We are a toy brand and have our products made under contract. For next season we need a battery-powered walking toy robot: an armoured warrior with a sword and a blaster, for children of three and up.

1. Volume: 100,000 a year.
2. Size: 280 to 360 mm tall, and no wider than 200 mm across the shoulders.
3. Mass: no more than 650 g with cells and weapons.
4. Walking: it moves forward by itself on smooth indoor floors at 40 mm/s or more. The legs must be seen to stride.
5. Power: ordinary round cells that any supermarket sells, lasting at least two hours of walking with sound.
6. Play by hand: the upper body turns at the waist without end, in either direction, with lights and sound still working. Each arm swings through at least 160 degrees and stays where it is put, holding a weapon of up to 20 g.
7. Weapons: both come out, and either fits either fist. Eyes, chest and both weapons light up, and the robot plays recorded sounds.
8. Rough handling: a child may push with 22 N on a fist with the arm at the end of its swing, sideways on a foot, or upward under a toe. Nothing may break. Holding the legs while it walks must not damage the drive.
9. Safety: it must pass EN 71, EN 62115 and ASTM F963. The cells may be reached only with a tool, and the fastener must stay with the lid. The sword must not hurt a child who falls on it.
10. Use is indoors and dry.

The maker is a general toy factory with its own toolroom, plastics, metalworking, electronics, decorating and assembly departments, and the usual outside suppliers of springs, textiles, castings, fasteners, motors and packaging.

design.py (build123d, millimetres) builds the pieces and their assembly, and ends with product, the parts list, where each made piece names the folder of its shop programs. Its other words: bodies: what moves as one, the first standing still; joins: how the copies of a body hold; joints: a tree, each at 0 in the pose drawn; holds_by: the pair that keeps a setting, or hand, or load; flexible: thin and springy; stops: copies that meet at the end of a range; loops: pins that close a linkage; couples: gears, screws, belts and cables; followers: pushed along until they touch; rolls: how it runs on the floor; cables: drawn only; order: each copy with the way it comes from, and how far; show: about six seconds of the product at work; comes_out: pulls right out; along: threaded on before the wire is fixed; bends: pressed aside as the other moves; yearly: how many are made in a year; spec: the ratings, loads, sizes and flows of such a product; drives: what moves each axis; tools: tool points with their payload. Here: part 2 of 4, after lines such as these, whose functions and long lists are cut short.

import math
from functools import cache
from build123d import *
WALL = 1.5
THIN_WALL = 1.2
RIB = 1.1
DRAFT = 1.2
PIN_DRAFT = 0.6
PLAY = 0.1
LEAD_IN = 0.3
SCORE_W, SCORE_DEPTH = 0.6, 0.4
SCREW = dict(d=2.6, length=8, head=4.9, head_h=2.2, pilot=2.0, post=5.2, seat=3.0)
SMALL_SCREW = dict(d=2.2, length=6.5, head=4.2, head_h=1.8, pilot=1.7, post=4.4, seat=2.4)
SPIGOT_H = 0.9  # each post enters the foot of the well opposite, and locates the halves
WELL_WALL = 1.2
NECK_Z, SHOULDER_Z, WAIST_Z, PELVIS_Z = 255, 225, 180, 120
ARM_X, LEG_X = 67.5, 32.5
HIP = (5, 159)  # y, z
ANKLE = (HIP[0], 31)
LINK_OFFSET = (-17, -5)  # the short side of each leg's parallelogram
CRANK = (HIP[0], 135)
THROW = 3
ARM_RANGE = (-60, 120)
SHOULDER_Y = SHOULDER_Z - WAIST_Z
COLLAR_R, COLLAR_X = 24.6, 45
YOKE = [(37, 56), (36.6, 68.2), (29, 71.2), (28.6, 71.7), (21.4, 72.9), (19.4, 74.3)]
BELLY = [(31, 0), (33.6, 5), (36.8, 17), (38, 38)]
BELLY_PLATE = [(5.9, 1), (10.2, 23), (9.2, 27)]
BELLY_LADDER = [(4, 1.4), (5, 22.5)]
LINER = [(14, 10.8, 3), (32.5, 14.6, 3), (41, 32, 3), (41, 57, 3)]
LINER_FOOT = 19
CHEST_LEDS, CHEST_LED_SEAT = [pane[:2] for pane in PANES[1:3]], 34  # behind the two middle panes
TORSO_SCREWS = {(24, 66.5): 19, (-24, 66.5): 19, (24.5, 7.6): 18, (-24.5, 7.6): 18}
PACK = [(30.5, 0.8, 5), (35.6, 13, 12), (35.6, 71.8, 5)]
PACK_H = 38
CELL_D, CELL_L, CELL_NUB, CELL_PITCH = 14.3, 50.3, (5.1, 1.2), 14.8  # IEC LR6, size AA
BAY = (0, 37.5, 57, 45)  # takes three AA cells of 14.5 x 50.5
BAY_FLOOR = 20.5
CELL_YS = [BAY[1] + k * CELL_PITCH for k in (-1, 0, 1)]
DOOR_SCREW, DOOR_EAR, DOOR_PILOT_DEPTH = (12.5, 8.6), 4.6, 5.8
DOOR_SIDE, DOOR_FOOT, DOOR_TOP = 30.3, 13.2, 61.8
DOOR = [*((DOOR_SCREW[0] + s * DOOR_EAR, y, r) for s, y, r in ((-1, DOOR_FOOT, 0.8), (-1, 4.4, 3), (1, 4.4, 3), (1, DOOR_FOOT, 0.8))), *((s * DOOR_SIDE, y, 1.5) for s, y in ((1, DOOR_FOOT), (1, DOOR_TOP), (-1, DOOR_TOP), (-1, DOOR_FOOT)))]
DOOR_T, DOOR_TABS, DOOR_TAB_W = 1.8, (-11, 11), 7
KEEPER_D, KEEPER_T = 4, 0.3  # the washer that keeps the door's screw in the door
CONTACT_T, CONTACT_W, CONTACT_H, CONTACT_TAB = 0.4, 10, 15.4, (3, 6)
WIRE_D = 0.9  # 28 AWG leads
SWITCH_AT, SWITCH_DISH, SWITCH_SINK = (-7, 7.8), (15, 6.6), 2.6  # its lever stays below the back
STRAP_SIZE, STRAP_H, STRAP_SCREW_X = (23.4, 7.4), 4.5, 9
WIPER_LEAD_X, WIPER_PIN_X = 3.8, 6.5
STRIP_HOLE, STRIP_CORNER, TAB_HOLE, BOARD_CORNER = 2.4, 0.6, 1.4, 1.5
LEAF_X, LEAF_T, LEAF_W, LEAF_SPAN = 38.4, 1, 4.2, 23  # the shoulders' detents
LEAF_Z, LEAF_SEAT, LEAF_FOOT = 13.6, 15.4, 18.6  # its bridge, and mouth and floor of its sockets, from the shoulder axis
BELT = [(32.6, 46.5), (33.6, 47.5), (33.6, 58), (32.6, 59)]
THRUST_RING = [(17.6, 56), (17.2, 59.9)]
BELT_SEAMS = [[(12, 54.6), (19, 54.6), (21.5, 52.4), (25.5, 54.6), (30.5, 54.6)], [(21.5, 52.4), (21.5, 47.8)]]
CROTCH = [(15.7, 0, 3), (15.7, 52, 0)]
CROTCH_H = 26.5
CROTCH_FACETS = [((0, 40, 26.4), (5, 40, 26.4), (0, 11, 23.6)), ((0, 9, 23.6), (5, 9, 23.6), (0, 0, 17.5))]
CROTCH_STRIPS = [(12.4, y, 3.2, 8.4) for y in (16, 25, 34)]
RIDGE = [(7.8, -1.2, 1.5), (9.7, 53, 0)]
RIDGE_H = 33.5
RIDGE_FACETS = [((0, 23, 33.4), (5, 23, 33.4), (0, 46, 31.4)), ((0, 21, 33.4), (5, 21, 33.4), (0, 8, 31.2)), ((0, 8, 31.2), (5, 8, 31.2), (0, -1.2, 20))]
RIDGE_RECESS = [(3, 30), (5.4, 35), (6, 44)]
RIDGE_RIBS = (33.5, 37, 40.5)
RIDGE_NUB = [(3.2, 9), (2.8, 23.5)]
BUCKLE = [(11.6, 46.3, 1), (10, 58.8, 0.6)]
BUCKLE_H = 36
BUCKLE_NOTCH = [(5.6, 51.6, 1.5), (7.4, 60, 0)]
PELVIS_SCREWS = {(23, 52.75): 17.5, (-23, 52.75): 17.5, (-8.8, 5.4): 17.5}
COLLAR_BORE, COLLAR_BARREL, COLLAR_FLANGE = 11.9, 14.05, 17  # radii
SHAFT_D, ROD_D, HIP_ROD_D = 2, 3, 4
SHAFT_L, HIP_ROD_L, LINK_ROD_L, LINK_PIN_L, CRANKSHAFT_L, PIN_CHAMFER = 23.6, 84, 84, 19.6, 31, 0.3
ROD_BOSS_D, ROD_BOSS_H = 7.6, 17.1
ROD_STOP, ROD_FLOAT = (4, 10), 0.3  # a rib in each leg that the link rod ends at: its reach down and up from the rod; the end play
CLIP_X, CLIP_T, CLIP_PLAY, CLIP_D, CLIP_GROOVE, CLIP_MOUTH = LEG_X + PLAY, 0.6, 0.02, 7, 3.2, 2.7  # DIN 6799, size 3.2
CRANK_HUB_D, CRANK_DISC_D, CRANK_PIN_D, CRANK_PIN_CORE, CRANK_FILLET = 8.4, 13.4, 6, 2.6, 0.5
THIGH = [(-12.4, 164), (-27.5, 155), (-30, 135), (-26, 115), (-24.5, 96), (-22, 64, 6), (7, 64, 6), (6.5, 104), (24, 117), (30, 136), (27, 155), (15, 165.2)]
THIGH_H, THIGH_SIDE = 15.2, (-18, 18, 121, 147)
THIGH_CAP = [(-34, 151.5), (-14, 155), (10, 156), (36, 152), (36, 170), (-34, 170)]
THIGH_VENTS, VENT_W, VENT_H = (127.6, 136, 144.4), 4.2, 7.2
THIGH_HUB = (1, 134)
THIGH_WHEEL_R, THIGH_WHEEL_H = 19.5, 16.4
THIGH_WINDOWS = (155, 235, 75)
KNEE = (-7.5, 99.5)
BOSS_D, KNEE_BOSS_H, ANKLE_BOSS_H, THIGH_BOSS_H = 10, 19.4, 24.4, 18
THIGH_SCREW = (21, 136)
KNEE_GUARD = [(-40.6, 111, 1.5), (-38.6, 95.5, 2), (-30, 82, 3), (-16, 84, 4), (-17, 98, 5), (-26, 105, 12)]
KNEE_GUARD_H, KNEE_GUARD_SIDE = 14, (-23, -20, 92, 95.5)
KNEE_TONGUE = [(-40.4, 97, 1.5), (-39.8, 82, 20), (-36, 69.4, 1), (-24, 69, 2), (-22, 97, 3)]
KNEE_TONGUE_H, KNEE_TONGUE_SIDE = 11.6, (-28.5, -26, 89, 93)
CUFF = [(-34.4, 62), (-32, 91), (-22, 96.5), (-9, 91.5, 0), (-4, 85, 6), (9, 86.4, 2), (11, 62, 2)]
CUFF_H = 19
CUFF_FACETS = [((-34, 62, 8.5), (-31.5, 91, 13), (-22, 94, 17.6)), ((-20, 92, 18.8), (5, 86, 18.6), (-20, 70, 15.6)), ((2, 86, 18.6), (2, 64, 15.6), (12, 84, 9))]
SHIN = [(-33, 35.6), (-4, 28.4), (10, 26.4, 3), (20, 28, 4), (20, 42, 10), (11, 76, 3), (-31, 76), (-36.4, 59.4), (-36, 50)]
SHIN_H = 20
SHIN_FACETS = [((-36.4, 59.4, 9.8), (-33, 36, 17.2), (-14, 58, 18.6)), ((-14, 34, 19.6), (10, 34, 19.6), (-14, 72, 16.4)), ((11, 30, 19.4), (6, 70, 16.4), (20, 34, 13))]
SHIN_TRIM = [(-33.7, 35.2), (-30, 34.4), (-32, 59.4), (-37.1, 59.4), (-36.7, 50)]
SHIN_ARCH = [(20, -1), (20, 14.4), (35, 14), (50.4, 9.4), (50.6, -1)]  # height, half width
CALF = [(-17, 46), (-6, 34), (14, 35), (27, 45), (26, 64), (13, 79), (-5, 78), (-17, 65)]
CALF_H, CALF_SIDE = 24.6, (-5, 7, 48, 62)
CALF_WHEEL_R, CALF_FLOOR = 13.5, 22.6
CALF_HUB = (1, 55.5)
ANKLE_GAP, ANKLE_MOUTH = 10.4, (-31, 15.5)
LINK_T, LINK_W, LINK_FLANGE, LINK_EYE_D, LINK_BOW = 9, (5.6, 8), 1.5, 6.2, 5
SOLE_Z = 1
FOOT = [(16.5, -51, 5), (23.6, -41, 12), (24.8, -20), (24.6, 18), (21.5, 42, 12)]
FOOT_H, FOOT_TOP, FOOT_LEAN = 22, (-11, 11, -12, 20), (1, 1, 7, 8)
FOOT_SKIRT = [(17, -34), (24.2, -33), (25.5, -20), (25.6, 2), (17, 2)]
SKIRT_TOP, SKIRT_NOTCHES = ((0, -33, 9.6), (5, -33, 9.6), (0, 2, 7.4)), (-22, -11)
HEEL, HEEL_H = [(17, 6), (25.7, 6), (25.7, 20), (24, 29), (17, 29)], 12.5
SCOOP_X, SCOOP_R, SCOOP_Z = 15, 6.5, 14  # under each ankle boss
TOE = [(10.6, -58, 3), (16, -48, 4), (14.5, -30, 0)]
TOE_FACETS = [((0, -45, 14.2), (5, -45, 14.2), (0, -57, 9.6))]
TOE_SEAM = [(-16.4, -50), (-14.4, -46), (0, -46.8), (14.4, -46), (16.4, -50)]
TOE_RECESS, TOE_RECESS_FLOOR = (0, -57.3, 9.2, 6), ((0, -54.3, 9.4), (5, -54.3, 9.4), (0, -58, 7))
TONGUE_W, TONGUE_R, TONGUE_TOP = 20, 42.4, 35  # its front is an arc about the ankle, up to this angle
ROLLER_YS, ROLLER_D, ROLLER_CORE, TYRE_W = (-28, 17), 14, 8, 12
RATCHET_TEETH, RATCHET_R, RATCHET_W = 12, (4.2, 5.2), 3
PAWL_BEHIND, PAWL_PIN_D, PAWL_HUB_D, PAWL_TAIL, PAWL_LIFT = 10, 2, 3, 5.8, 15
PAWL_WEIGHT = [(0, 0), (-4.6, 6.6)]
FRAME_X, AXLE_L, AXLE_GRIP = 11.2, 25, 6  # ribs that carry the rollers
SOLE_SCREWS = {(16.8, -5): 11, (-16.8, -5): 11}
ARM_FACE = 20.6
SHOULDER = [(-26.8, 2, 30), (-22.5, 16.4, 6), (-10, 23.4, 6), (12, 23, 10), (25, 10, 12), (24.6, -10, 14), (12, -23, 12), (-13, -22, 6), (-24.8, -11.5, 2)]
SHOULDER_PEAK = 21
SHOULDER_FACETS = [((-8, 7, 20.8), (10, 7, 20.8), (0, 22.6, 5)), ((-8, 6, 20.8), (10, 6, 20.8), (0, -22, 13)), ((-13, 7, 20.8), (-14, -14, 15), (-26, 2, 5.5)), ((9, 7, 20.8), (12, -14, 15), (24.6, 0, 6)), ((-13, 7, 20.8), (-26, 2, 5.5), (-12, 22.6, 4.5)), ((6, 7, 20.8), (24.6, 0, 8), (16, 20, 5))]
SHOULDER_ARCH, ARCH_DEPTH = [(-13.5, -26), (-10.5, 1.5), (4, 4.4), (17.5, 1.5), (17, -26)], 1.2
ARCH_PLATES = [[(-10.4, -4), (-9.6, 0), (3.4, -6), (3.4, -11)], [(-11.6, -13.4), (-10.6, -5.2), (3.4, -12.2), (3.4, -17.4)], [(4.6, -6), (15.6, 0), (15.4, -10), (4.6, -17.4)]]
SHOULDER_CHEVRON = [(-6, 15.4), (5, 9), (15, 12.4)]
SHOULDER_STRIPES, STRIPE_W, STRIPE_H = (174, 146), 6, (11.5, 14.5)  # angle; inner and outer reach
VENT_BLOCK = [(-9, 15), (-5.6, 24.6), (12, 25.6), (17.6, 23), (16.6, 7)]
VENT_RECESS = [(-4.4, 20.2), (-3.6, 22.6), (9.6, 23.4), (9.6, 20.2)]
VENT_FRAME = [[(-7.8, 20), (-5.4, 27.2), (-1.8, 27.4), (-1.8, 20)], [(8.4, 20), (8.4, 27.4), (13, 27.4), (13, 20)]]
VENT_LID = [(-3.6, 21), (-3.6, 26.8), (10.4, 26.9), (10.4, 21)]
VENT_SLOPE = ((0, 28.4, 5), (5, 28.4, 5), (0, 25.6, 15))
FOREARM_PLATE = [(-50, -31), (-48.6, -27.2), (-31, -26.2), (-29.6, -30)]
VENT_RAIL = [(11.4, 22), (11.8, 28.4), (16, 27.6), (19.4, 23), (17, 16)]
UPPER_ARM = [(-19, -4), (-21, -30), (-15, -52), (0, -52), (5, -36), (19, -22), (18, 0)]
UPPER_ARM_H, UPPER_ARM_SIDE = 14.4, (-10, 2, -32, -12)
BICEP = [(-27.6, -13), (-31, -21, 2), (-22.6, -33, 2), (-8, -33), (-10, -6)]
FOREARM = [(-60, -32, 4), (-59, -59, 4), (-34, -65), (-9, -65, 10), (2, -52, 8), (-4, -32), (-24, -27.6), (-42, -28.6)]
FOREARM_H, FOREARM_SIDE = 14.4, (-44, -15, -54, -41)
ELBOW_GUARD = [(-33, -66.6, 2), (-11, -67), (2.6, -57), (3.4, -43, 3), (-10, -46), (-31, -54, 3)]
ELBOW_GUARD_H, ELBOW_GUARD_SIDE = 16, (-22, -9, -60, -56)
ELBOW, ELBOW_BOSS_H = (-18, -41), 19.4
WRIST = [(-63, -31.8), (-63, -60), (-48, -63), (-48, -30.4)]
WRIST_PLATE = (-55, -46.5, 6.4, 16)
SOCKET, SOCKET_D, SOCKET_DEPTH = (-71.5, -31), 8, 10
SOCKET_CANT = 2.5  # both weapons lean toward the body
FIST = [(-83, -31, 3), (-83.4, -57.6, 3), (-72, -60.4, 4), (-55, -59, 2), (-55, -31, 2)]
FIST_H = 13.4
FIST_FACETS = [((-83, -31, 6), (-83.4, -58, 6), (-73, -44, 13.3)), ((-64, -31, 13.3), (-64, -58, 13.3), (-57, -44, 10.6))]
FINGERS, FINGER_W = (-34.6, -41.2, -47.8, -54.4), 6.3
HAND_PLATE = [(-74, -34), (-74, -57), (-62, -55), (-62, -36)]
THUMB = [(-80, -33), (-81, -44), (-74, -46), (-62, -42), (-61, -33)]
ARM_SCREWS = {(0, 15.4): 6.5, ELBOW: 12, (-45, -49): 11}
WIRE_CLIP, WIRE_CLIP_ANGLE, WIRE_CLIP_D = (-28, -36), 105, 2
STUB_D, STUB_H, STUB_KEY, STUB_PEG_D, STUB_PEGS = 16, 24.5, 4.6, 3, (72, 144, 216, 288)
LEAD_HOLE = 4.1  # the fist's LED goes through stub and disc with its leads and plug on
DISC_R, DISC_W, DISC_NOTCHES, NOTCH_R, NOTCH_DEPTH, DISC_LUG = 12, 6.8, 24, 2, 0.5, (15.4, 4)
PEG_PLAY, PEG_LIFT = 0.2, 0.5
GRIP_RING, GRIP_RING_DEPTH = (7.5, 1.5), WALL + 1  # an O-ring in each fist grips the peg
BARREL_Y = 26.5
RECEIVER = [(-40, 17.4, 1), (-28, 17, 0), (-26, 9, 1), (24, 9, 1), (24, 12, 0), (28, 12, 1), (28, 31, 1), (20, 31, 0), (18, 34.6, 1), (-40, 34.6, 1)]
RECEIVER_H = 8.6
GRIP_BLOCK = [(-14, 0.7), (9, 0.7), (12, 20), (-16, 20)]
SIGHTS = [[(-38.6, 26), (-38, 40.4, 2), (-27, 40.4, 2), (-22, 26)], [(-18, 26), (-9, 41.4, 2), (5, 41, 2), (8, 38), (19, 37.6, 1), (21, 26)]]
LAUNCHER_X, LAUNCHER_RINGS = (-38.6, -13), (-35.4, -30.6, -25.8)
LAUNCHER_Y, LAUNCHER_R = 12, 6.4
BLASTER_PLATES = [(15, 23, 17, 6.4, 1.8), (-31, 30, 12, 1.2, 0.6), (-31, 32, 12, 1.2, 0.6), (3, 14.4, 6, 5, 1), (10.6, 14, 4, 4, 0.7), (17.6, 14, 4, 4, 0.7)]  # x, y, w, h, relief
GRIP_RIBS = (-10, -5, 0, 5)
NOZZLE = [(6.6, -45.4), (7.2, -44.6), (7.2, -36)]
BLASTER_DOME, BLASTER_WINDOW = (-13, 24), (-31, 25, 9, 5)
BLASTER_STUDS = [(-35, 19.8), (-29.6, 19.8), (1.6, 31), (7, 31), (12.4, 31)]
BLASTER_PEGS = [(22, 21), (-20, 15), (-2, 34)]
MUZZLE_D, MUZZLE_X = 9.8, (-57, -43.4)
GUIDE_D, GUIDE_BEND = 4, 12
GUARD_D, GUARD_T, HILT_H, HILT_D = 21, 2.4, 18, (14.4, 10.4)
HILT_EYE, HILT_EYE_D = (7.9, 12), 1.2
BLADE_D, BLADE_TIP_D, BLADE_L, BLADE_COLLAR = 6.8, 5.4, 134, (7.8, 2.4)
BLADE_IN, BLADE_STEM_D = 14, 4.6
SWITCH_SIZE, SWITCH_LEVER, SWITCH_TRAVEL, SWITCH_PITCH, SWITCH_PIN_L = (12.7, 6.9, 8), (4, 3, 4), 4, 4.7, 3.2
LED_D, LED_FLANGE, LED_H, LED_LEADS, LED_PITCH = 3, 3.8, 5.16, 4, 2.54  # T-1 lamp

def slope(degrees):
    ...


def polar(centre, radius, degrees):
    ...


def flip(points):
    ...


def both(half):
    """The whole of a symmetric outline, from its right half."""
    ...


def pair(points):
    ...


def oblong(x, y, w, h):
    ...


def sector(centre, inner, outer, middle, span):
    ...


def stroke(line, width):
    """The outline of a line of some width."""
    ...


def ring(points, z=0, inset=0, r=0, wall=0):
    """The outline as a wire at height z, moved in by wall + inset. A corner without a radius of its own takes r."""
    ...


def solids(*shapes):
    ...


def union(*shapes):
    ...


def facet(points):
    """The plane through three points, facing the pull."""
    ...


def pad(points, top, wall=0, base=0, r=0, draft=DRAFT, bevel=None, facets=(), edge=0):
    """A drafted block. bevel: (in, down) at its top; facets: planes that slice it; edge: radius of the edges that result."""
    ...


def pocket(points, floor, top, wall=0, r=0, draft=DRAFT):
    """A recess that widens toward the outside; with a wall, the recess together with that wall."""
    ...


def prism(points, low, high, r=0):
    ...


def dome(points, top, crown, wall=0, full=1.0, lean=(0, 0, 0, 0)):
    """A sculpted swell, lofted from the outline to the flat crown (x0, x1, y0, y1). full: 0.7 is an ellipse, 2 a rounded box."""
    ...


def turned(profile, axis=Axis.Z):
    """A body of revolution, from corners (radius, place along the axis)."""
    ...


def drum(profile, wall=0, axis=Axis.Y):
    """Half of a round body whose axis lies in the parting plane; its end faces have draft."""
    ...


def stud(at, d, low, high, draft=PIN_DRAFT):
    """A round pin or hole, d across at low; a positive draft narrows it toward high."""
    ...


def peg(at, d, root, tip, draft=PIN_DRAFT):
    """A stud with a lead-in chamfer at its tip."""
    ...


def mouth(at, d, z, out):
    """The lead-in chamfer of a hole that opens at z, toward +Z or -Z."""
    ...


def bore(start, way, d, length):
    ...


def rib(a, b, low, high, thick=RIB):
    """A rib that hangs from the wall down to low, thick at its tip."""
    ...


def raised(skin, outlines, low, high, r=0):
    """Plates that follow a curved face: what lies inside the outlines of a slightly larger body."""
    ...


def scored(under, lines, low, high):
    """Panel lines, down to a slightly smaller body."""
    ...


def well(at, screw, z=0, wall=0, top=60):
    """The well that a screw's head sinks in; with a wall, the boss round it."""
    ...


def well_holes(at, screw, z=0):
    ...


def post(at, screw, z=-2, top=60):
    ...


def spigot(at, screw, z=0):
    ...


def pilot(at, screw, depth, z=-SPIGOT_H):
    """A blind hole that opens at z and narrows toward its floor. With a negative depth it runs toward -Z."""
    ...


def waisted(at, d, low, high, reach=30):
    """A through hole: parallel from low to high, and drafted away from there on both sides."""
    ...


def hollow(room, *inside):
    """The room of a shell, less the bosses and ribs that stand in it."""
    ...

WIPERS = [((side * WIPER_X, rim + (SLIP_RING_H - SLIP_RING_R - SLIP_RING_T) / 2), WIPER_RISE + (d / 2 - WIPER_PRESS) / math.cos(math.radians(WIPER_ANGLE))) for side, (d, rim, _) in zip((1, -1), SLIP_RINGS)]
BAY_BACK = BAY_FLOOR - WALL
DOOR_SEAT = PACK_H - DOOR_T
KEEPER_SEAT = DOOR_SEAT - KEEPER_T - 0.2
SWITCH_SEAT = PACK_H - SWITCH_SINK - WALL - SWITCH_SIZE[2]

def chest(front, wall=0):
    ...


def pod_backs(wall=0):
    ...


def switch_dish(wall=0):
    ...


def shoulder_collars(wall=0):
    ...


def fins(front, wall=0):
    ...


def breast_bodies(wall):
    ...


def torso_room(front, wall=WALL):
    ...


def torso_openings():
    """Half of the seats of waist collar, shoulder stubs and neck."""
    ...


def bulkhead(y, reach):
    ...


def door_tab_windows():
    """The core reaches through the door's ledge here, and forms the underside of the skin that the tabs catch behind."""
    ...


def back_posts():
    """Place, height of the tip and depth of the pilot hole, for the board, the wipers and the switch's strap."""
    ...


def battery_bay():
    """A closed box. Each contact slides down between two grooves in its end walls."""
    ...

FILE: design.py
def leaf_sockets(wall=0):
    """They take the legs of the detent leaves; with a wall, the blocks round them."""
    places = [(s * LEAF_X, SHOULDER_Y + side * LEAF_SPAN / 2) for s in (1, -1) for side in (1, -1)]
    if wall:
        return [pocket(oblong(*at, LEAF_W, LEAF_T), LEAF_SEAT + wall, 40, wall, draft=PIN_DRAFT) for at in places]
    return [prism(oblong(*at, LEAF_W - 0.04, LEAF_T - 0.04), LEAF_SEAT - 1, LEAF_FOOT) for at in places]


def make_torso_back():
    with BuildPart() as torso:
        add([chest(False), drum(BELLY), pad(both(PACK), PACK_H, edge=3), shoulder_collars(), drum(YOKE), *fins(False), *pod_backs()])
        add([battery_bay(), pocket(DOOR, DOOR_SEAT, 45), switch_dish()], mode=Mode.SUBTRACT)
        inside = [well(at, SCREW, wall=WELL_WALL) for at in TORSO_SCREWS]
        inside += [rib((x, y), (x, y - (5.6 if y > SHOULDER_Y else 6.8)), -2, 45, 4.6) for x, y in TORSO_SCREWS]  # tie the wells to the walls
        inside += [post(at, SMALL_SCREW, tip) for at, tip, _ in back_posts()]
        inside.append(post(DOOR_SCREW, SMALL_SCREW, DOOR_SEAT - 7.5))
        inside.append(bulkhead(BAY[1] - BAY[3] / 2 - WALL / 2, 18))
        inside += [rib((x, SWITCH_AT[1] + s * (SWITCH_SIZE[1] / 2 + 2 * PLAY)), (x, SWITCH_AT[1] + s * 6.6), SWITCH_SEAT + 3, 45) for x in (SWITCH_AT[0] - 4, SWITCH_AT[0] + 4) for s in (1, -1)]  # they centre the switch
        inside += [rib((s * 36.6, SHOULDER_Y + y), (s * 44.5, SHOULDER_Y + y), DISC_LUG[1] / 2, 30, 1.4) for s in (1, -1) for y in (13.8, -13.8)]  # shoulder stops
        inside += leaf_sockets(1.3)
        pins = [((x + math.copysign(WIPER_PIN_X, x), y), seat) for (x, y), seat in WIPERS]  # they keep the wipers from turning on their screws
        inside += [rib(at, (x + math.copysign(0.9, x), y), seat, 45, 1.6) for (at, seat), ((x, y), _) in zip(WIPERS, pins)]
        add(hollow(torso_room(False), inside), mode=Mode.SUBTRACT)
        add([stud(at, TAB_HOLE - PLAY, seat + 0.5, seat - 1, 0) for at, seat in pins])
        add(leaf_sockets(), mode=Mode.SUBTRACT)
        add(stud(DOOR_SCREW, KEEPER_D + 0.2, KEEPER_SEAT, PACK_H, 0), mode=Mode.SUBTRACT)
        add([pad(oblong(x, BAY[1] + s * CELL_PITCH / 2, 14, 1.3), BAY_FLOOR + 4, base=BAY_FLOOR - 0.5) for x, s in ((14, 1), (14, -1), (-14, 1), (-14, -1))])  # cell dividers
        add(solids([well_holes(at, SCREW) for at in TORSO_SCREWS]), mode=Mode.SUBTRACT)
        add([pilot(at, SMALL_SCREW, depth, tip) for at, tip, depth in [*back_posts(), (DOOR_SCREW, KEEPER_SEAT, -DOOR_PILOT_DEPTH)]], mode=Mode.SUBTRACT)
        add(torso_openings() + door_tab_windows(), mode=Mode.SUBTRACT)
        with BuildSketch(Plane.XY.offset(BAY_BACK - 0.5)):
            with Locations([(s * (BAY[2] - CONTACT_T) / 2, y) for y in CELL_YS for s in (1, -1)]):
                Rectangle(CONTACT_T + 2 * PLAY, CONTACT_TAB[0] + 6 * PLAY)  # for the contacts' tabs
        extrude(amount=WALL + 0.5, mode=Mode.SUBTRACT)
        with BuildSketch(Plane.XY.offset(PACK_H)):
            with Locations(SWITCH_AT):
                RectangleRounded(SWITCH_LEVER[0] + SWITCH_TRAVEL + 1, SWITCH_LEVER[1] + 1, 0.6)
        extrude(amount=-SWITCH_SINK - WALL - 0.5, mode=Mode.SUBTRACT)
    return torso.part


def liner_body(wall=0):
    return union(union(breast_bodies(WALL + PLAY + wall)) & pad(both(LINER), 50, wall, base=LINER_FOOT))


def make_chest_lens():
    """One tinted liner behind all the windows of the chest."""
    with BuildPart() as lens:
        add(liner_body())
        add(hollow(liner_body(THIN_WALL), [stud(at, LED_D + 2, CHEST_LED_SEAT, 50, -DRAFT) for at in CHEST_LEDS]), mode=Mode.SUBTRACT)
        add([stud(at, LED_D + 2 * PLAY, CHEST_LED_SEAT - 1, CHEST_LED_SEAT + 9.4) for at in CHEST_LEDS], mode=Mode.SUBTRACT)
    return lens.part


def make_belly_plate():
    with BuildPart() as plate:
        add(pad(both(BELLY_PLATE), 1.4, r=0.6, bevel=(0.4, 0.5)))
        add(pad(both(BELLY_LADDER), 3.2, base=0.5, bevel=(0.5, 1)))
        add([pad(oblong(0, y, 6.4, 4.8), 4, base=2.4, draft=-DRAFT) for y in (6.4, 12, 17.6)], mode=Mode.SUBTRACT)
        add(pad(oblong(0, 12, 5, 15.8), 1.2, base=-0.01), mode=Mode.SUBTRACT)
    return plate.part


def make_battery_door():
    edge = DOOR_TOP
    with BuildPart() as door:
        add(pad(DOOR, DOOR_T + 0.15, 0.15, base=1))
        add([prism(oblong(x, edge - 1.2, DOOR_TAB_W, 1.8), -1.4, 0.5) for x in DOOR_TABS])
        add([prism(oblong(x, edge + 0.1, DOOR_TAB_W, 4.4), -1.4, 0) for x in DOOR_TABS])
        add([rib((x, CELL_YS[0] - 4), (x, CELL_YS[-1] + 4), BAY_FLOOR + CELL_D + 0.3 - DOOR_SEAT, 0.5) for x in (-8.5, 8.5)])  # keep the cells down
        with BuildSketch():
            with Locations(DOOR_SCREW):
                Circle(SMALL_SCREW["d"] / 2 + 0.1)
        extrude(amount=3, both=True, mode=Mode.SUBTRACT)
        add(stud(DOOR_SCREW, SMALL_SCREW["head"] + 0.5, 1, 3, 0), mode=Mode.SUBTRACT)
    return door.part


def make_switch_strap():
    """. A channel, screwed down behind the switch, that takes a push on its lever."""
    length, width = STRAP_SIZE
    with BuildPart() as strap:
        add(pad(oblong(0, 0, length, width), STRAP_H, r=0.8, draft=PIN_DRAFT))
        add(pocket(oblong(0, 0, length + 2, width - 2 * THIN_WALL), WALL, STRAP_H + 1), mode=Mode.SUBTRACT)
        with BuildSketch():
            RectangleRounded(2 * SWITCH_PITCH + 2, 3, 0.6)  # for the pins and their leads
            with GridLocations(2 * STRAP_SCREW_X, 0, 2, 1):
                Circle(STRIP_HOLE / 2)
        extrude(amount=WALL, mode=Mode.SUBTRACT)
    return strap.part


# ================================================================ pelvis
HIP_AT = (HIP[0], HIP[1] - PELVIS_Z)
LINK_AT = (HIP_AT[0] + LINK_OFFSET[0], HIP_AT[1] + LINK_OFFSET[1])
CRANK_AT = (CRANK[0], CRANK[1] - PELVIS_Z)


def crotch(wall=0):
    return pad(both(CROTCH), CROTCH_H + 1, wall, draft=0.8, facets=CROTCH_FACETS, edge=1)


def ridge(wall=0):
    return pad(both(RIDGE), RIDGE_H + 1, wall, facets=RIDGE_FACETS, edge=0.8)


def pelvis_room(front, wall=WALL):
    return union(drum(BELT, wall), crotch(wall), [ridge(wall + 0.4), pad(both(BUCKLE), BUCKLE_H - 1, wall)] if front else [])


def pelvis_openings(front):
    """Half of the collar's seat, and forks in the side walls for the gearbox's bosses and the crank discs."""
    way = -1 if front else 1
    openings = [bore((0, BELT[-1][1] - 3.5, 0), (0, 1, 0), 2 * COLLAR_BARREL + 0.3, 6)]
    for (y, z), d in ((HIP_AT, ROD_BOSS_D + 0.3), (LINK_AT, ROD_BOSS_D + 0.3), (CRANK_AT, CRANK_DISC_D + 1.2)):
        if way * y + d / 2 > 0:
            fork = [(z - d / 2 - 0.5, -14, 0), (z + d / 2 + 0.5, -14, 0), (z + d / 2, way * y + d / 2), (z - d / 2, way * y + d / 2)]
            openings += [Plane.YZ * prism(fork, x, x + 4, r=d / 2 - 0.3) for x in (12.5, -16.5)]
    return openings


def make_pelvis_front():
    with BuildPart() as pelvis:
        add(drum(BELT))
        add(scored(drum(BELT, SCORE_DEPTH), [side for line in BELT_SEAMS for side in pair(line)], 5, 40), mode=Mode.SUBTRACT)
        add([drum(THRUST_RING), crotch(), ridge(), pad(both(BUCKLE), BUCKLE_H, bevel=(0.7, 1))])
        add(raised(crotch(-1.1), [oblong(s * x, y, w, h) for x, y, w, h in CROTCH_STRIPS for s in (1, -1)], 22, 30, r=0.7))
        add(pocket(both(BUCKLE_NOTCH), BUCKLE_H - 1.5, 40), mode=Mode.SUBTRACT)
        add(prism(both(RIDGE_RECESS), 28, 36, r=1) - ridge(1), mode=Mode.SUBTRACT)
        add([pad(oblong(0, y, 7, 2.4), 32.4, base=30.4, r=0.8, bevel=(0.5, 0.6)) for y in RIDGE_RIBS])
        add(pad(both(RIDGE_NUB), 36, base=30, facets=[((0, 19, 35.8), (3, 19, 35.8), (0, 23.5, 33.8)), ((0, 19, 35.8), (3, 19, 35.8), (0, 9, 33.8))]))
        add(hollow(pelvis_room(True), [post(at, SMALL_SCREW) for at in PELVIS_SCREWS]), mode=Mode.SUBTRACT)
        add([spigot(at, SMALL_SCREW) for at in PELVIS_SCREWS])
        add([pilot(at, SMALL_SCREW, depth) for at, depth in PELVIS_SCREWS.items()], mode=Mode.SUBTRACT)
        add(pelvis_openings(True), mode=Mode.SUBTRACT)
    return pelvis.part


def make_pelvis_back():
    with BuildPart() as pelvis:
        add([drum(BELT), drum(THRUST_RING), crotch()])
        ties = [rib((x, y - 6), (x, y + 6 * (y > BELT[0][1])), -2, 40, 4.4) for x, y in flip(PELVIS_SCREWS)]
        add(hollow(pelvis_room(False), [well(at, SMALL_SCREW, wall=WELL_WALL) for at in flip(PELVIS_SCREWS)], ties), mode=Mode.SUBTRACT)
        add(solids([well_holes(at, SMALL_SCREW) for at in flip(PELVIS_SCREWS)]), mode=Mode.SUBTRACT)
        add(pelvis_openings(False), mode=Mode.SUBTRACT)
    return pelvis.part


# ================================================================ legs
LINK_TOP = (HIP[0] + LINK_OFFSET[0], HIP[1] + LINK_OFFSET[1])
LINK_FOOT = (ANKLE[0] + LINK_OFFSET[0], ANKLE[1] + LINK_OFFSET[1])
LEG_SCREWS = {THIGH_SCREW: 13, KNEE: 13}
HIP_BOSS_Z = CLIP_X + CLIP_T + 0.6 - LEG_X


def mirrored(part):
    with BuildPart() as other:
        add(part)
        mirror(about=Plane.XY, mode=Mode.REPLACE)
    return other.part


@cache
def thigh(wall=0):
    return dome(THIGH, THIGH_H, THIGH_SIDE, wall, full=2, lean=(0, 0, 8, 2))


@cache
def calf(wall=0):
    return dome(CALF, CALF_H, CALF_SIDE, wall, full=1.5)


def shin(wall=0):
    return pad(SHIN, SHIN_H + 1, wall, facets=SHIN_FACETS)


def knee_guard(wall=0):
    return dome(KNEE_GUARD, KNEE_GUARD_H, KNEE_GUARD_SIDE, wall, full=0.8)


def knee_tongue(wall=0):
    return dome(KNEE_TONGUE, KNEE_TONGUE_H, KNEE_TONGUE_SIDE, wall, full=0.85, lean=(0, 0, 11, 0))


def cuff(wall=0):
    return pad(CUFF, CUFF_H + 1, wall, facets=CUFF_FACETS)


@cache
def leg_room(wall=WALL):
    return union(thigh(wall), calf(wall), shin(wall), cuff(wall), knee_guard(wall), knee_tongue(wall)) - stud(CALF_HUB, 2 * CALF_WHEEL_R + 2 * wall, CALF_FLOOR - wall, 30, -DRAFT)


def leg_openings():
    """The three vents of the thigh, and the arch and the mouth that the foot's tongue moves in."""
    vents = [Plane.YZ * prism([(y - VENT_W / 2 - 0.2, -3, 0), (y + VENT_W / 2 + 0.2, -3, 0), (y + VENT_W / 2, VENT_H), (y - VENT_W / 2, VENT_H)], -34, -20, r=2) for y in THIGH_VENTS]
    arch = Plane.YZ * prism(SHIN_ARCH, -42, -28.6)
    gap = pad([(ANKLE_MOUTH[0], 20), (ANKLE_MOUTH[1], 20), (ANKLE_MOUTH[1], 31), (ANKLE_MOUTH[0], 41)], ANKLE_GAP + 1, base=-1)
    return [*vents, arch, gap]


def boss(at, high, low=9):
    """One of the round bosses that stand out of knee, ankle and elbow."""
    return turned([(0, low), (BOSS_D / 2 + (high - low) * slope(4), low), (BOSS_D / 2, high - 0.5), (BOSS_D / 2 - 0.5, high), (0, high)], Axis((*at, 0), (0, 0, 1)))


@cache
def leg_skin():
    with BuildPart() as leg:
        add(calf())
        add([pocket(sector(CALF_HUB, 4, CALF_WHEEL_R, angle, 66), CALF_FLOOR, 30, r=1, draft=10) for angle in (45, 135, 225, 315)], mode=Mode.SUBTRACT)
        add([thigh(), shin(), cuff(), knee_guard(), knee_tongue()])
        add(thigh(-0.7) & pad(THIGH_CAP, 20))
        add(shin(-0.8) & pad(SHIN_TRIM, 22))
        add([boss(KNEE, KNEE_BOSS_H), boss(ANKLE, ANKLE_BOSS_H, ANKLE_GAP)])
        add(leg_openings(), mode=Mode.SUBTRACT)
    return leg.part


def hip_boss(low):
    """One of the leg's two bearings on the hip rod, tied to the top and the side of the thigh."""
    return [stud(HIP, HIP_ROD_D + 2.8, low, 20, -PIN_DRAFT), rib((HIP[0], HIP[1] - 6.4), (HIP[0], HIP[1] + 8), low + 0.5, 20, 1.4)]


def rod_stop():
    """It lies along the path that the end of the link rod takes in the swinging leg."""
    along = bearing(HIP, LINK_TOP) + 90
    return rib(polar(LINK_TOP, ROD_STOP[0], along), polar(LINK_TOP, -ROD_STOP[1], along), LINK_ROD_L / 2 - LEG_X + ROD_FLOAT, 20, 1.4)


@cache
def make_leg_outer_left():
    with BuildPart() as leg:
        add(leg_skin())
        add(turned([(0, 12), (THIGH_WHEEL_R + 1, 12), (THIGH_WHEEL_R, THIGH_H + 0.4), (9, THIGH_WHEEL_H), (8.4, THIGH_BOSS_H), (7.8, THIGH_BOSS_H + 0.6), (5.6, THIGH_BOSS_H + 0.6), (5.4, THIGH_BOSS_H - 0.4), (4.6, THIGH_BOSS_H - 0.4), (4.4, THIGH_BOSS_H + 0.6), (2.6, THIGH_BOSS_H + 0.6), (2.4, THIGH_H), (0, THIGH_H)], Axis((*THIGH_HUB, 0), (0, 0, 1))))
        add(boss(THIGH_SCREW, THIGH_H + 0.6, 5))
        inside = [well(at, SCREW, wall=WELL_WALL) for at in LEG_SCREWS]
        inside += [*hip_boss(HIP_BOSS_Z), rod_stop()]
        inside.append(rib(THIGH_SCREW, (THIGH_SCREW[0] + 10, THIGH_SCREW[1]), -2, 20, 4.6))
        add(hollow(leg_room(), inside), mode=Mode.SUBTRACT)
        add(well(ANKLE, SCREW, ANKLE_GAP, WELL_WALL, ANKLE_BOSS_H - 1))
        add(solids([well_holes(at, SCREW) for at in LEG_SCREWS], well_holes(ANKLE, SCREW, ANKLE_GAP)), mode=Mode.SUBTRACT)
        add([stud(HIP, HIP_ROD_D + 0.28, HIP_BOSS_Z, HIP_ROD_L / 2 - LEG_X + 0.6), mouth(HIP, HIP_ROD_D + 0.28, HIP_BOSS_Z, -1)], mode=Mode.SUBTRACT)
        add([pocket(sector(THIGH_HUB, 10.2, THIGH_WHEEL_R - 1.6, angle, 56), 11, 20, r=1.5) for angle in THIGH_WINDOWS], mode=Mode.SUBTRACT)
    return leg.part


def crank_slot(wall, low, high):
    length = 2 * THROW + CRANK_PIN_D + 1.2
    return Solid.make_loft([ring(oblong(*CRANK, CRANK_PIN_D + 0.15, length), z, -(z - low) * slope(PIN_DRAFT), 1.9, -wall) for z in (low, high)], ruled=True)

@cache
def make_leg_inner_right():
    with BuildPart() as leg:
        add(leg_skin())
        add(stud(HIP, ROD_BOSS_D, 6, THIGH_H))
        inside = [post(at, SCREW) for at in LEG_SCREWS]
        inside += [*hip_boss(0), crank_slot(1.5, 10, 16)]
        add(hollow(leg_room(), inside), mode=Mode.SUBTRACT)
        add([stud(ANKLE, SCREW["post"] + 2.4, ANKLE_GAP, ANKLE_BOSS_H - 1, -PIN_DRAFT), post(ANKLE, SCREW, -ANKLE_GAP, ANKLE_GAP + 1)])  # the ankle's pivot
        add([*(spigot(at, SCREW) for at in LEG_SCREWS), spigot(ANKLE, SCREW, -ANKLE_GAP)])
        add([*(pilot(at, SCREW, depth) for at, depth in LEG_SCREWS.items()), pilot(ANKLE, SCREW, 13, -ANKLE_GAP - SPIGOT_H)], mode=Mode.SUBTRACT)
        add([stud(KNEE, SCREW["head"] + 0.5, 14, 30, -PIN_DRAFT), stud(ANKLE, SCREW["head"] + 0.2, ANKLE_GAP + 2.2, 30, -PIN_DRAFT), stud(ANKLE, 2.2, 3.5, ANKLE_GAP + 3, -PIN_DRAFT)], mode=Mode.SUBTRACT)
        add([waisted(HIP, HIP_ROD_D + 0.12, THIGH_H - 4, THIGH_H - 1, 12), mouth(HIP, HIP_ROD_D + 0.12, THIGH_H, 1), crank_slot(0, 9.9, 16), pocket(oblong(*LINK_TOP, ROD_D + 2.2, ROD_D + 5.6), 7, 20, r=2)], mode=Mode.SUBTRACT)
    return leg.part


def make_leg_outer_right():
    return mirrored(make_leg_outer_left())


def make_leg_inner_left():
    return mirrored(make_leg_inner_right())


def make_leg_link():
    """. It hangs from its upper eye, and bows forward round the knee's screw post. Its H section keeps it from buckling."""
    length, knee = HIP[1] - ANKLE[1], KNEE[1] - LINK_TOP[1]
    rows = [(0, 0, LINK_W[0]), (-LINK_BOW, knee + 8, LINK_W[1]), (-LINK_BOW, knee - 8, LINK_W[1]), (0, -length, LINK_W[0])]
    outline = lambda inset: [(x + s * (w / 2 - inset), y) for s in (1, -1) for x, y, w in rows[::s]]
    with BuildPart() as link:
        add(pad(outline(0), LINK_T / 2))
        add(pocket(outline(LINK_FLANGE), WALL / 2, LINK_T), mode=Mode.SUBTRACT)
        mirror(about=Plane.XY)
        for y, reach in ((0, 5), (-length, TONGUE_W / 2 - WALL - 0.9)):
            add(turned([(0, -reach), (LINK_EYE_D / 2 - 0.2, -reach), (LINK_EYE_D / 2, 0), (LINK_EYE_D / 2 - 0.2, reach), (0, reach)], Axis((0, y, 0), (0, 0, 1))))
            add(waisted((0, y), ROD_D + 0.14, -1, 1), mode=Mode.SUBTRACT)
    return link.part


# ================================================================ feet
AXLE_Z = ROLLER_D / 2 - SOLE_Z
ANKLE_Z, LINK_PIN_Z = ANKLE[1] - SOLE_Z, LINK_FOOT[1] - SOLE_Z


@cache
def instep(wall=0):
    return dome(both(FOOT), FOOT_H, FOOT_TOP, wall, full=1.9, lean=FOOT_LEAN)


def toe(wall=0):
    return pad(both(TOE), 18, wall, facets=TOE_FACETS, edge=1.4)


def tongue(wall=0, grow=0, width=TONGUE_W):
    ankle = (ANKLE[0], ANKLE_Z)
    front, top = polar(ankle, TONGUE_R + grow, 180), polar(ankle, TONGUE_R + grow, 180 - TONGUE_TOP)
    bends = [(*polar(ankle, (TONGUE_R + grow) / math.cos(math.radians(TONGUE_TOP / 4)), 179 - k * TONGUE_TOP), TONGUE_R) for k in (0.25, 0.75)]
    side = [(front[0] - 0.5, 4), *bends, (*top, 1), (top[0] + 7, top[1], 1), (top[0] + 9, ankle[1] + 5.4, 1), (ankle[0] + 6, ankle[1] + 5.4, 5), (ankle[0] + 7, 4)]
    block = Solid.extrude(Plane.YZ.offset(-width) * Face(ring(side, wall=wall)), (2 * width, 0, 0))
    plan = [(width / 2 - 2.6, front[0] - 1, 1), (width / 2 + 0.3, front[0] + 3.4, 2), (width / 2 + 0.3, ankle[0] + 9)]
    return solids(block & pad(both(plan), top[1] + 4, wall, draft=0.7))[0]


def foot_recesses(wall=0):
    """The scoops under the ankle's bosses and the panel in the toe; with a wall, together with that wall."""
    y, r = ANKLE[0], SCOOP_R
    section = [(y - r + 1, SCOOP_Z, r - 1.5), (y + r - 1, SCOOP_Z, r - 1.5), (y + r + 2, SCOOP_Z + 16, 0), (y - r - 2, SCOOP_Z + 16, 0)]
    scoop = Solid.extrude(Plane.YZ.offset(-40) * Face(ring(section, wall=-wall)), (80, 0, 0))
    return solids([scoop & pocket(oblong(s * (SCOOP_X + 10), y, 20, 30), SCOOP_Z - 1, 28, wall) for s in (1, -1)], pocket(oblong(*TOE_RECESS), 5, 16, wall).split(facet(TOE_RECESS_FLOOR).offset(-wall)))


def foot_room(wall=WALL):
    return union(instep(wall), toe(wall), tongue(wall)).cut(*foot_recesses(wall))


def roller_seats():
    """Each axle and each pawl lies half in the ribs of the foot and half in those of the sole."""
    return [bore((-20, y + dy, AXLE_Z), (1, 0, 0), d + 0.2, 40) for y in ROLLER_YS for dy, d in ((0, SHAFT_D), (PAWL_BEHIND, PAWL_PIN_D))]


def ankle_holes():
    """The two side cores form these."""
    return [[bore((s * (TONGUE_W / 2 - WALL - 1), y, z), (s, 0, 0), d, 70) for y, z, d in ((ANKLE[0], ANKLE_Z, SCREW["post"] + 0.65), (LINK_FOOT[0], LINK_PIN_Z, ROD_D - 0.08))] for s in (1, -1)]


def make_foot():
    with BuildPart() as foot:
        add([instep(), toe(), tongue()])
        add(tongue(grow=0.5, width=8.4) & prism(oblong(0, -36, 20, 12), 10, 50))
        add([seam - instep(SCORE_DEPTH) for seam in scored(toe(SCORE_DEPTH), [TOE_SEAM], 2, 20)], mode=Mode.SUBTRACT)
        notches = [pocket(oblong(s * 25, y, 6, 3), 4.4, 12) for y in SKIRT_NOTCHES for s in (1, -1)]
        add([pad(points, 11, r=0.8, facets=[SKIRT_TOP]).cut(*notches) for points in pair(FOOT_SKIRT)])
        add([pad(points, HEEL_H, r=1.2, draft=3, bevel=(1.4, 1.8)) for points in pair(HEEL)])
        add(foot_recesses(), mode=Mode.SUBTRACT)
        ribs = [rib((s * FRAME_X, y - 4), (s * FRAME_X, y + PAWL_BEHIND + 3), AXLE_Z, 30, 1.3) for y in ROLLER_YS for s in (1, -1)]
        ribs = solids([r.cut(*roller_seats()) for r in ribs])
        add(hollow(foot_room(), ribs, [post(at, SCREW, AXLE_Z - 1) for at in SOLE_SCREWS]), mode=Mode.SUBTRACT)
        add([spigot(at, SCREW, AXLE_Z - 1) for at in SOLE_SCREWS])
        add([pilot(at, SCREW, depth + 1, AXLE_Z - 1 - SPIGOT_H) for at, depth in SOLE_SCREWS.items()], mode=Mode.SUBTRACT)
        add(pocket(oblong(0, LINK_FOOT[0] - 0.4, TONGUE_W - 2 * WALL - 1.4, 11), ANKLE_Z + 2, ANKLE_Z + 7, r=1), mode=Mode.SUBTRACT)  # the link's way in
        add(solids(ankle_holes()), mode=Mode.SUBTRACT)
    return foot.part


def make_sole():
    with BuildPart() as sole:
        add([room & prism(oblong(0, 0, 60, 130), 0, WALL) for room in (instep(WALL + 0.25), toe(WALL + 0.25))])
        add([pad(oblong(s * FRAME_X, y + PAWL_BEHIND / 2 - 0.5, 1.4, PAWL_BEHIND + 7), AXLE_Z, base=1) for y in ROLLER_YS for s in (1, -1)])
        add([stud(at, SCREW["head"] + 0.5 + 2 * WELL_WALL + 0.2, 1, AXLE_Z - 1) for at in SOLE_SCREWS])
        add(roller_seats(), mode=Mode.SUBTRACT)
        with BuildSketch():
            with Locations([(0, y) for y in ROLLER_YS]):
                RectangleRounded(2 * FRAME_X - 2.6, ROLLER_D - 0.6, 1)
            with Locations(list(SOLE_SCREWS)):
                Circle(SCREW["d"] / 2 + 0.1)
        extrude(amount=AXLE_Z, mode=Mode.SUBTRACT)
        add([stud(at, SCREW["head"] + 0.5, SOLE_SCREW_SEAT, -1, -PIN_DRAFT) for at in SOLE_SCREWS], mode=Mode.SUBTRACT)
        add([stud(at, SCREW["post"] - 0.6, AXLE_Z - 1 - SPIGOT_H - PLAY, AXLE_Z, 0) for at in SOLE_SCREWS], mode=Mode.SUBTRACT)
    return sole.part


SOLE_SCREW_SEAT = 2
ROLLER_L = 2 * FRAME_X - 2.2
RATCHET_Z = -TYRE_W / 2 - RATCHET_W


def make_roller():
    """. The steep flank of each tooth faces the pawl, so it rolls forward only."""
    root, tip = RATCHET_R
    teeth = [polar((0, 0), r, PAWL_CONTACT + 360 * k / RATCHET_TEETH + a) for k in range(RATCHET_TEETH) for r, a in ((root, 0), (tip, 0), (tip, 3))]
    with BuildPart() as roller:
        add(prism(teeth, RATCHET_Z, -TYRE_W / 2))
        add([stud((0, 0), ROLLER_CORE + 0.2, -TYRE_W / 2, TYRE_W / 2), stud((0, 0), 4.6, RATCHET_Z, -ROLLER_L / 2), stud((0, 0), 4.6, TYRE_W / 2, ROLLER_L / 2)])
        Hole(SHAFT_D / 2 - 0.04)
        add([stud((0, 0), SHAFT_D + 0.3, s * AXLE_GRIP / 2, s * ROLLER_L, -PIN_DRAFT) for s in (1, -1)], mode=Mode.SUBTRACT)
    return roller.part


PAWL_CONTACT = math.degrees(math.acos(RATCHET_R[0] / PAWL_BEHIND)) + 2


def make_tyre():
    with BuildPart() as tyre:
        Cylinder(ROLLER_D / 2, TYRE_W - 0.4)
        fillet(tyre.edges().filter_by(GeomType.CIRCLE), 0.8)
        Hole(ROLLER_CORE / 2 - 0.1)
    return tyre.part


def make_pawl():
    """. Its wing is the weight that keeps its tip in the ratchet; its tail meets the sole before it can fall over."""
    roller, low = (-PAWL_BEHIND, 0), RATCHET_Z + 0.2
    tip = [polar(roller, r, PAWL_CONTACT - 2) for r in (RATCHET_R[0] + 0.14, RATCHET_R[1] + 0.6)]
    heel = polar((0, 0), PAWL_TAIL, PAWL_LIFT - math.degrees(math.asin((AXLE_Z - WALL) / PAWL_TAIL)))
    with BuildPart() as pawl:
        add(prism([*tip, (0.6, 1.1), (heel[0] + 0.6, heel[1] + 1), heel, (-0.4, -1), polar(roller, RATCHET_R[1] + 0.5, PAWL_CONTACT - 30)], low, -TYRE_W / 2 - 0.3))
        add(pad(stroke(PAWL_WEIGHT, 1.4), TYRE_W / 2 - 2, base=low, draft=PIN_DRAFT))
        add([stud((0, 0), PAWL_HUB_D, low, -ROLLER_L / 2), stud((0, 0), PAWL_HUB_D, low, ROLLER_L / 2)])
        Cylinder(PAWL_PIN_D / 2, AXLE_L)
    return pawl.part


# ================================================================ arms
FIST_LED_DEPTH = SOCKET_DEPTH + 0.6 + LED_H
LUG_ANGLE = 180 + sum(ARM_RANGE) / 2  # the stop lug points forward in the middle of the arm's range


@cache
def forearm(wall=0):
    return dome(FOREARM, FOREARM_H, FOREARM_SIDE, wall, full=1.5)


def armour(wall=0):
    return pad(SHOULDER, SHOULDER_PEAK + 1, wall, facets=SHOULDER_FACETS)


def shoulder(outer, wall=0):
    if not outer:
        return pad(SHOULDER, ARM_FACE, wall, draft=5, bevel=(0.6, 0.6))
    arched = armour(wall) - (pocket(SHOULDER_ARCH, 11, 25, wall, r=2) - armour(wall + ARCH_DEPTH))
    return arched if wall else union(arched, raised(armour(ARCH_DEPTH / 2), ARCH_PLATES, 11, 24), raised(armour(-0.8), [stroke(SHOULDER_CHEVRON, 2.2)], 9, 24))


def arm_bodies(outer, wall=0):
    bodies = [shoulder(outer, wall), forearm(wall), dome(UPPER_ARM, UPPER_ARM_H, UPPER_ARM_SIDE, wall, full=1.3)]
    bodies += [dome(ELBOW_GUARD, ELBOW_GUARD_H, ELBOW_GUARD_SIDE, wall, full=1.2), pad(FIST, FIST_H + 1, wall, facets=FIST_FACETS)]
    bodies += [pad(WRIST, 13.4, wall, r=2, bevel=(1.6, 1.6)), pad(BICEP, 8.5, wall, r=1, bevel=(1.5, 2))]
    hand = pad(HAND_PLATE, FIST_H + 2.2, wall, base=9, r=2, bevel=(1.6, 1.6)) if outer else pad(THUMB, FIST_H + 1.8, wall, base=6, r=2.4, bevel=(1.6, 1.6))
    return [*bodies, hand, pad(VENT_BLOCK, 8.6 if outer else 16.4, wall, r=1, bevel=(1, 1.4))]


def arm_room(outer, wall=WALL):
    return union(arm_bodies(outer, wall), [] if outer else stud((0, 0), STUB_D - 2 * wall, 10, STUB_H - wall))


def socket_place(outward):
    """The mouth of a fist's socket, Y along the peg; outward is +1 where the arm's outer half lies toward +Z."""
    return Pos(SOCKET[0], SOCKET[1] - SOCKET_DEPTH / 2) * Rot(-outward * SOCKET_CANT, 0, 0) * Pos(0, SOCKET_DEPTH / 2)


def socket_openings(outer):
    """Half of the socket that takes either weapon's peg of 8, and of the seat of the LED under it."""
    return [socket_place(1 if outer else -1) * bore((0, 2, 0), (0, -1, 0), SOCKET_D + PEG_PLAY, SOCKET_DEPTH + 2.4), bore((*SOCKET, 0), (0, -1, 0), LED_D + PLAY, FIST_LED_DEPTH)]


def socket_ribs():
    """Cross ribs for the grip ring, the peg's tip and the LED, and three webs that centre the ring."""
    (x, y), under, reach = SOCKET, GRIP_RING_DEPTH + 1.45, GRIP_RING[0] / 2 + GRIP_RING[1] + 2 * PLAY
    ribs = [rib((x - 14, y - depth), (x + 14, y - depth), -2, 20) for depth in (under, SOCKET_DEPTH - 1.6, FIST_LED_DEPTH - 1.6)]
    return [*ribs, *(rib((x + dx, y), (x + dx, y - under), low, 20) for dx, low in ((-reach - RIB / 2, -2), (0, reach), (reach + RIB / 2, -2)))]


def wire_clip():
    """Two pins that the leads of the fist's LED are wedged between, so that the shoulder cannot pull on their solder."""
    return [stud(polar(WIRE_CLIP, s * (WIRE_CLIP_D + WIRE_D + PLAY) / 2, WIRE_CLIP_ANGLE), WIRE_CLIP_D, 1, 20, -PIN_DRAFT) for s in (1, -1)]


def stub_holes():
    """For the detent disc's screw and its pegs, and for the leads."""
    keys = [stud(polar((0, 0), STUB_KEY, LUG_ANGLE + angle), d, 15, 30, 0) for angle, d in (*((angle, STUB_PEG_D + PLAY) for angle in STUB_PEGS), (0, LEAD_HOLE))]
    return [stud((0, 0), SCREW["pilot"], 15, 30, 0), *keys]


def stripe(angle, reach):
    """A lens-shaped rib across the seam of the shoulder armour."""
    place = lambda r, across: tuple(Vector(r, across).rotate(Axis.Z, angle))[:2]
    return Solid.make_loft([ring([place(r - 6, -w / 2), place(r, -w / 2), place(r, w / 2), place(r - 6, w / 2)], z, r=w * 0.4) for z, r, w in reach])


def arm_relief(outer):
    fingers = [pad(oblong(-78.5, y, 15.6, FINGER_W), 11 - 0.5 * k, r=2.6, facets=[((-86, y, 6), (-86, y + 1, 6), (-78, y, 12))], edge=1.2) for k, y in enumerate(FINGERS)]
    if outer:
        stripes = [stripe(a, ((0, 28.7, STRIPE_W), (6, 27.4 - k, STRIPE_W - 0.6), (STRIPE_H[1], 19.8 - 2 * k, 2.6))) for k, a in enumerate(SHOULDER_STRIPES)]
    else:
        stripes = [stripe(a, ((0, 28.7, STRIPE_W), (6, 28.1, STRIPE_W - 0.9), (STRIPE_H[0], 26.6, 2.6))) for a in SHOULDER_STRIPES]
    vent = [pad(VENT_RAIL, 7.6 if outer else 13, r=1, bevel=(0.8, 1)), pad(VENT_LID, 3.6)]
    vent += [pad(points, 4.6 if outer else 14.4, r=0.6, facets=[VENT_SLOPE]) for points in VENT_FRAME]
    plates = [pad(FOREARM_PLATE, 6.4, r=1, bevel=(0.8, 1)), *([pad(oblong(*WRIST_PLATE), 14.6, base=12, r=1, bevel=(0.6, 0.6))] if outer else [])]
    return [*fingers, *stripes, *vent, *plates, boss(ELBOW, ELBOW_BOSS_H)]


@cache
def make_arm_outer_left():
    with BuildPart() as arm:
        add(arm_bodies(True))
        add(pocket(VENT_RECESS, 8, 10, r=0.5), mode=Mode.SUBTRACT)
        add(arm_relief(True))
        add(hollow(arm_room(True), [post(at, SCREW) for at in ARM_SCREWS], socket_ribs()), mode=Mode.SUBTRACT)
        add([spigot(at, SCREW) for at in ARM_SCREWS])
        add([pilot(at, SCREW, depth + 1) for at, depth in ARM_SCREWS.items()], mode=Mode.SUBTRACT)
        add([stud(ELBOW, SCREW["head"] + 0.5, FOREARM_H - 0.4, 30, -PIN_DRAFT), *socket_openings(True)], mode=Mode.SUBTRACT)
    return arm.part


@cache
def make_arm_inner_right():
    with BuildPart() as arm:
        add(arm_bodies(False))
        add(arm_relief(False))
        add([stud((0, 0), STUB_D + 3.4, ARM_FACE - 1, ARM_X - COLLAR_X - 0.2), peg((0, 0), STUB_D, ARM_FACE, STUB_H)])  # shoulder stub
        add(hollow(arm_room(False), [well(at, SCREW, wall=WELL_WALL) for at in ARM_SCREWS], post((0, 0), SCREW, STUB_H - 7.5), socket_ribs(), wire_clip()), mode=Mode.SUBTRACT)
        add(solids([well_holes(at, SCREW) for at in ARM_SCREWS], socket_openings(False)), mode=Mode.SUBTRACT)
        add(stub_holes(), mode=Mode.SUBTRACT)
    return arm.part


def make_arm_outer_right():
    return mirrored(make_arm_outer_left())


def make_arm_inner_left():
    return mirrored(make_arm_inner_right())


# ================================================================ weapons
BARREL_AXIS = Axis((0, BARREL_Y, 0), (1, 0, 0))


def launcher(r, start, end, wall=0):
    """The round-bottomed pod under the barrel."""
    section = [(LAUNCHER_Y - r, -r, r), (LAUNCHER_Y + 11, -r + 0.3, 0), (LAUNCHER_Y + 11, r - 0.3, 0), (LAUNCHER_Y - r, r, r)]
    pod = Solid.extrude(Plane.YZ.offset(start - 1) * Face(ring(section, wall=wall)), (end - start + 2, 0, 0))
    return solids(pod & pad([(start, 0), (end, 0), (end, 30), (start, 30)], 20, wall))[0]


def blaster_bodies(wall=0):
    bodies = [pad(RECEIVER, RECEIVER_H, wall, bevel=(1.2, 1.2)), pad(GRIP_BLOCK, 7.6, wall, r=1, bevel=(1, 1)), drum(NOZZLE, wall, BARREL_AXIS)]
    x, y = BLASTER_DOME
    bodies += [launcher(LAUNCHER_R, *LAUNCHER_X, wall), dome(oblong(x, y, 18, 18), 12.8, (x - 1, x + 1, y - 1, y + 1), wall, full=0.75)]
    return [*bodies, *(pad(points, 4.6, wall, bevel=(0.8, 0.8)) for points in SIGHTS)]


def blaster_room(wall=1.5):
    return union(blaster_bodies(wall))


def blaster_openings():
    """Half of the muzzle's seat, and of the bore of the peg that the light guide stands in."""
    return [bore((NOZZLE[0][1] - 1, BARREL_Y, 0), (1, 0, 0), MUZZLE_D + 0.2, 3), bore((0, -SOCKET_DEPTH - 1, 0), (0, 1, 0), GUIDE_D + 0.1, SOCKET_DEPTH + 4)]


@cache
def blaster_skin():
    with BuildPart() as blaster:
        add(blaster_bodies())
        add(drum([(SOCKET_D / 2 - 0.4, -SOCKET_DEPTH), (SOCKET_D / 2, 1 - SOCKET_DEPTH), (SOCKET_D / 2, 1.5)]))
        add([stud(at, 2.6, RECEIVER_H - 0.5, RECEIVER_H + 0.7, 20) for at in BLASTER_STUDS])
        add([pad(oblong(x, y, w, h), RECEIVER_H + rise, base=RECEIVER_H - 0.5, r=h / 3, bevel=(rise / 3, rise / 2)) for x, y, w, h, rise in BLASTER_PLATES])
        add([launcher(LAUNCHER_R + 0.9, x - 1.5, x + 1.5) for x in LAUNCHER_RINGS])
        add([pad(oblong(x, 5.4, 1.6, 7), 8.1, base=7) for x in GRIP_RIBS])
        add(stud(BLASTER_DOME, 19, RECEIVER_H - 0.5, RECEIVER_H + 0.5, 10))
        add(pad([(-9, 36.2), (4, 36.2), (3, 39.2), (-7, 39.4)], 6, base=4.1, draft=-10), mode=Mode.SUBTRACT)
        add(pocket(oblong(*BLASTER_WINDOW), 5, 12, r=0.5), mode=Mode.SUBTRACT)
    return blaster.part


def blaster_inside():
    return [*(stud(at, 4, -2, 15, -PIN_DRAFT) for at in BLASTER_PEGS), *(rib((x, 19), (x, 36), -2, 15) - bore((x - 2, BARREL_Y, 0), (1, 0, 0), GUIDE_D + 0.1, 4) for x in (-20, MUZZLE_X[1] + 1.7))]


def make_blaster_left():
    with BuildPart() as blaster:
        add(blaster_skin())
        add(hollow(blaster_room(), blaster_inside()), mode=Mode.SUBTRACT)
        add([*blaster_openings(), *(stud(at, 2, -1, 3, 0) for at in BLASTER_PEGS)], mode=Mode.SUBTRACT)
    return blaster.part


def make_blaster_right():
    with BuildPart() as blaster:
        add(blaster_skin())
        add(hollow(blaster_room(), blaster_inside()), mode=Mode.SUBTRACT)
        add(blaster_openings(), mode=Mode.SUBTRACT)
        add([peg(at, 1.9, 0.5, -2.4) for at in BLASTER_PEGS])
        mirror(about=Plane.XY, mode=Mode.REPLACE)
    return blaster.part


def make_muzzle():
    """Its flange is trapped behind the blaster's nozzle."""
    length, r = MUZZLE_X[1] - MUZZLE_X[0], MUZZLE_D / 2
    with BuildPart() as muzzle:
        with BuildSketch(Plane.XZ):
            with BuildLine():
                Polyline((r - 1.2, -1), (r + 0.55, -1), (r + 0.55, 0), (r, 0), (r - 0.3, length), (0, length), (0, length - 1.2), (r - 1.5, length - 1.2), close=True)
            make_face()
            fillet([v for v in vertices() if v.X > 1 and v.Y > length - 0.1], 1.4)
        revolve(axis=Axis.Z)
    return muzzle.part


def make_light_guide():
    """. It takes the light of the fist's LED round to the muzzle."""
    with BuildPart() as guide:
        with BuildLine() as path:
            FilletPolyline((0, -SOCKET_DEPTH), (0, BARREL_Y), (MUZZLE_X[0] + 4, BARREL_Y), radius=GUIDE_BEND)
        with BuildSketch(Plane((0, -SOCKET_DEPTH, 0), z_dir=(0, 1, 0))):
            Circle(GUIDE_D / 2)
        sweep(path=path.line)
    return guide.part


def hilt_eyes():
    """A side core forms them."""
    return [bore((-3, s * HILT_EYE[0], HILT_EYE[1]), (1, 0, 0), HILT_EYE_D, 60) for s in (1, -1)]


def make_hilt():
    """Its peg is a closed tube round the blade's stem."""
    stem, guide, (low, high) = SOCKET_D / 2 + 0.03, BLADE_STEM_D / 2 + PLAY, HILT_D
    with BuildPart() as hilt:
        with BuildSketch(Plane.XZ):
            with BuildLine():
                Polyline((guide + 0.15, -SOCKET_DEPTH), (stem - 0.5, -SOCKET_DEPTH), (stem - 0.09, 1 - SOCKET_DEPTH), (stem, -LEAD_IN), (stem + LEAD_IN, 0), (GUARD_D / 2, 0), (GUARD_D / 2 - 0.1, GUARD_T - 0.5), (GUARD_D / 2 - 0.6, GUARD_T), (low / 2, GUARD_T),
                         (high / 2, HILT_H - 0.5), (high / 2 - 0.5, HILT_H), (BLADE_D / 2 + 0.2, HILT_H), (BLADE_D / 2 + 0.05, HILT_H - BLADE_IN), (guide, HILT_H - BLADE_IN), close=True)
            make_face()
        revolve(axis=Axis.Z)
        with PolarLocations(0, 2):
            add(pad(oblong(7.1, 0, 5, 2.6), HILT_H - 4, base=1, r=0.6, facets=[((9.6, 0, 7), (9.6, 1, 7), (6.6, 0, HILT_H - 4.4))]))
            add(pad(oblong(0, 7.1, 3, 5), HILT_H - 3, base=1, r=0.6, facets=[((0, 10, HILT_H - 5), (1, 10, HILT_H - 5), (0, 6, HILT_H - 3.2))]))
        add(hilt_eyes(), mode=Mode.SUBTRACT)
    return hilt.part
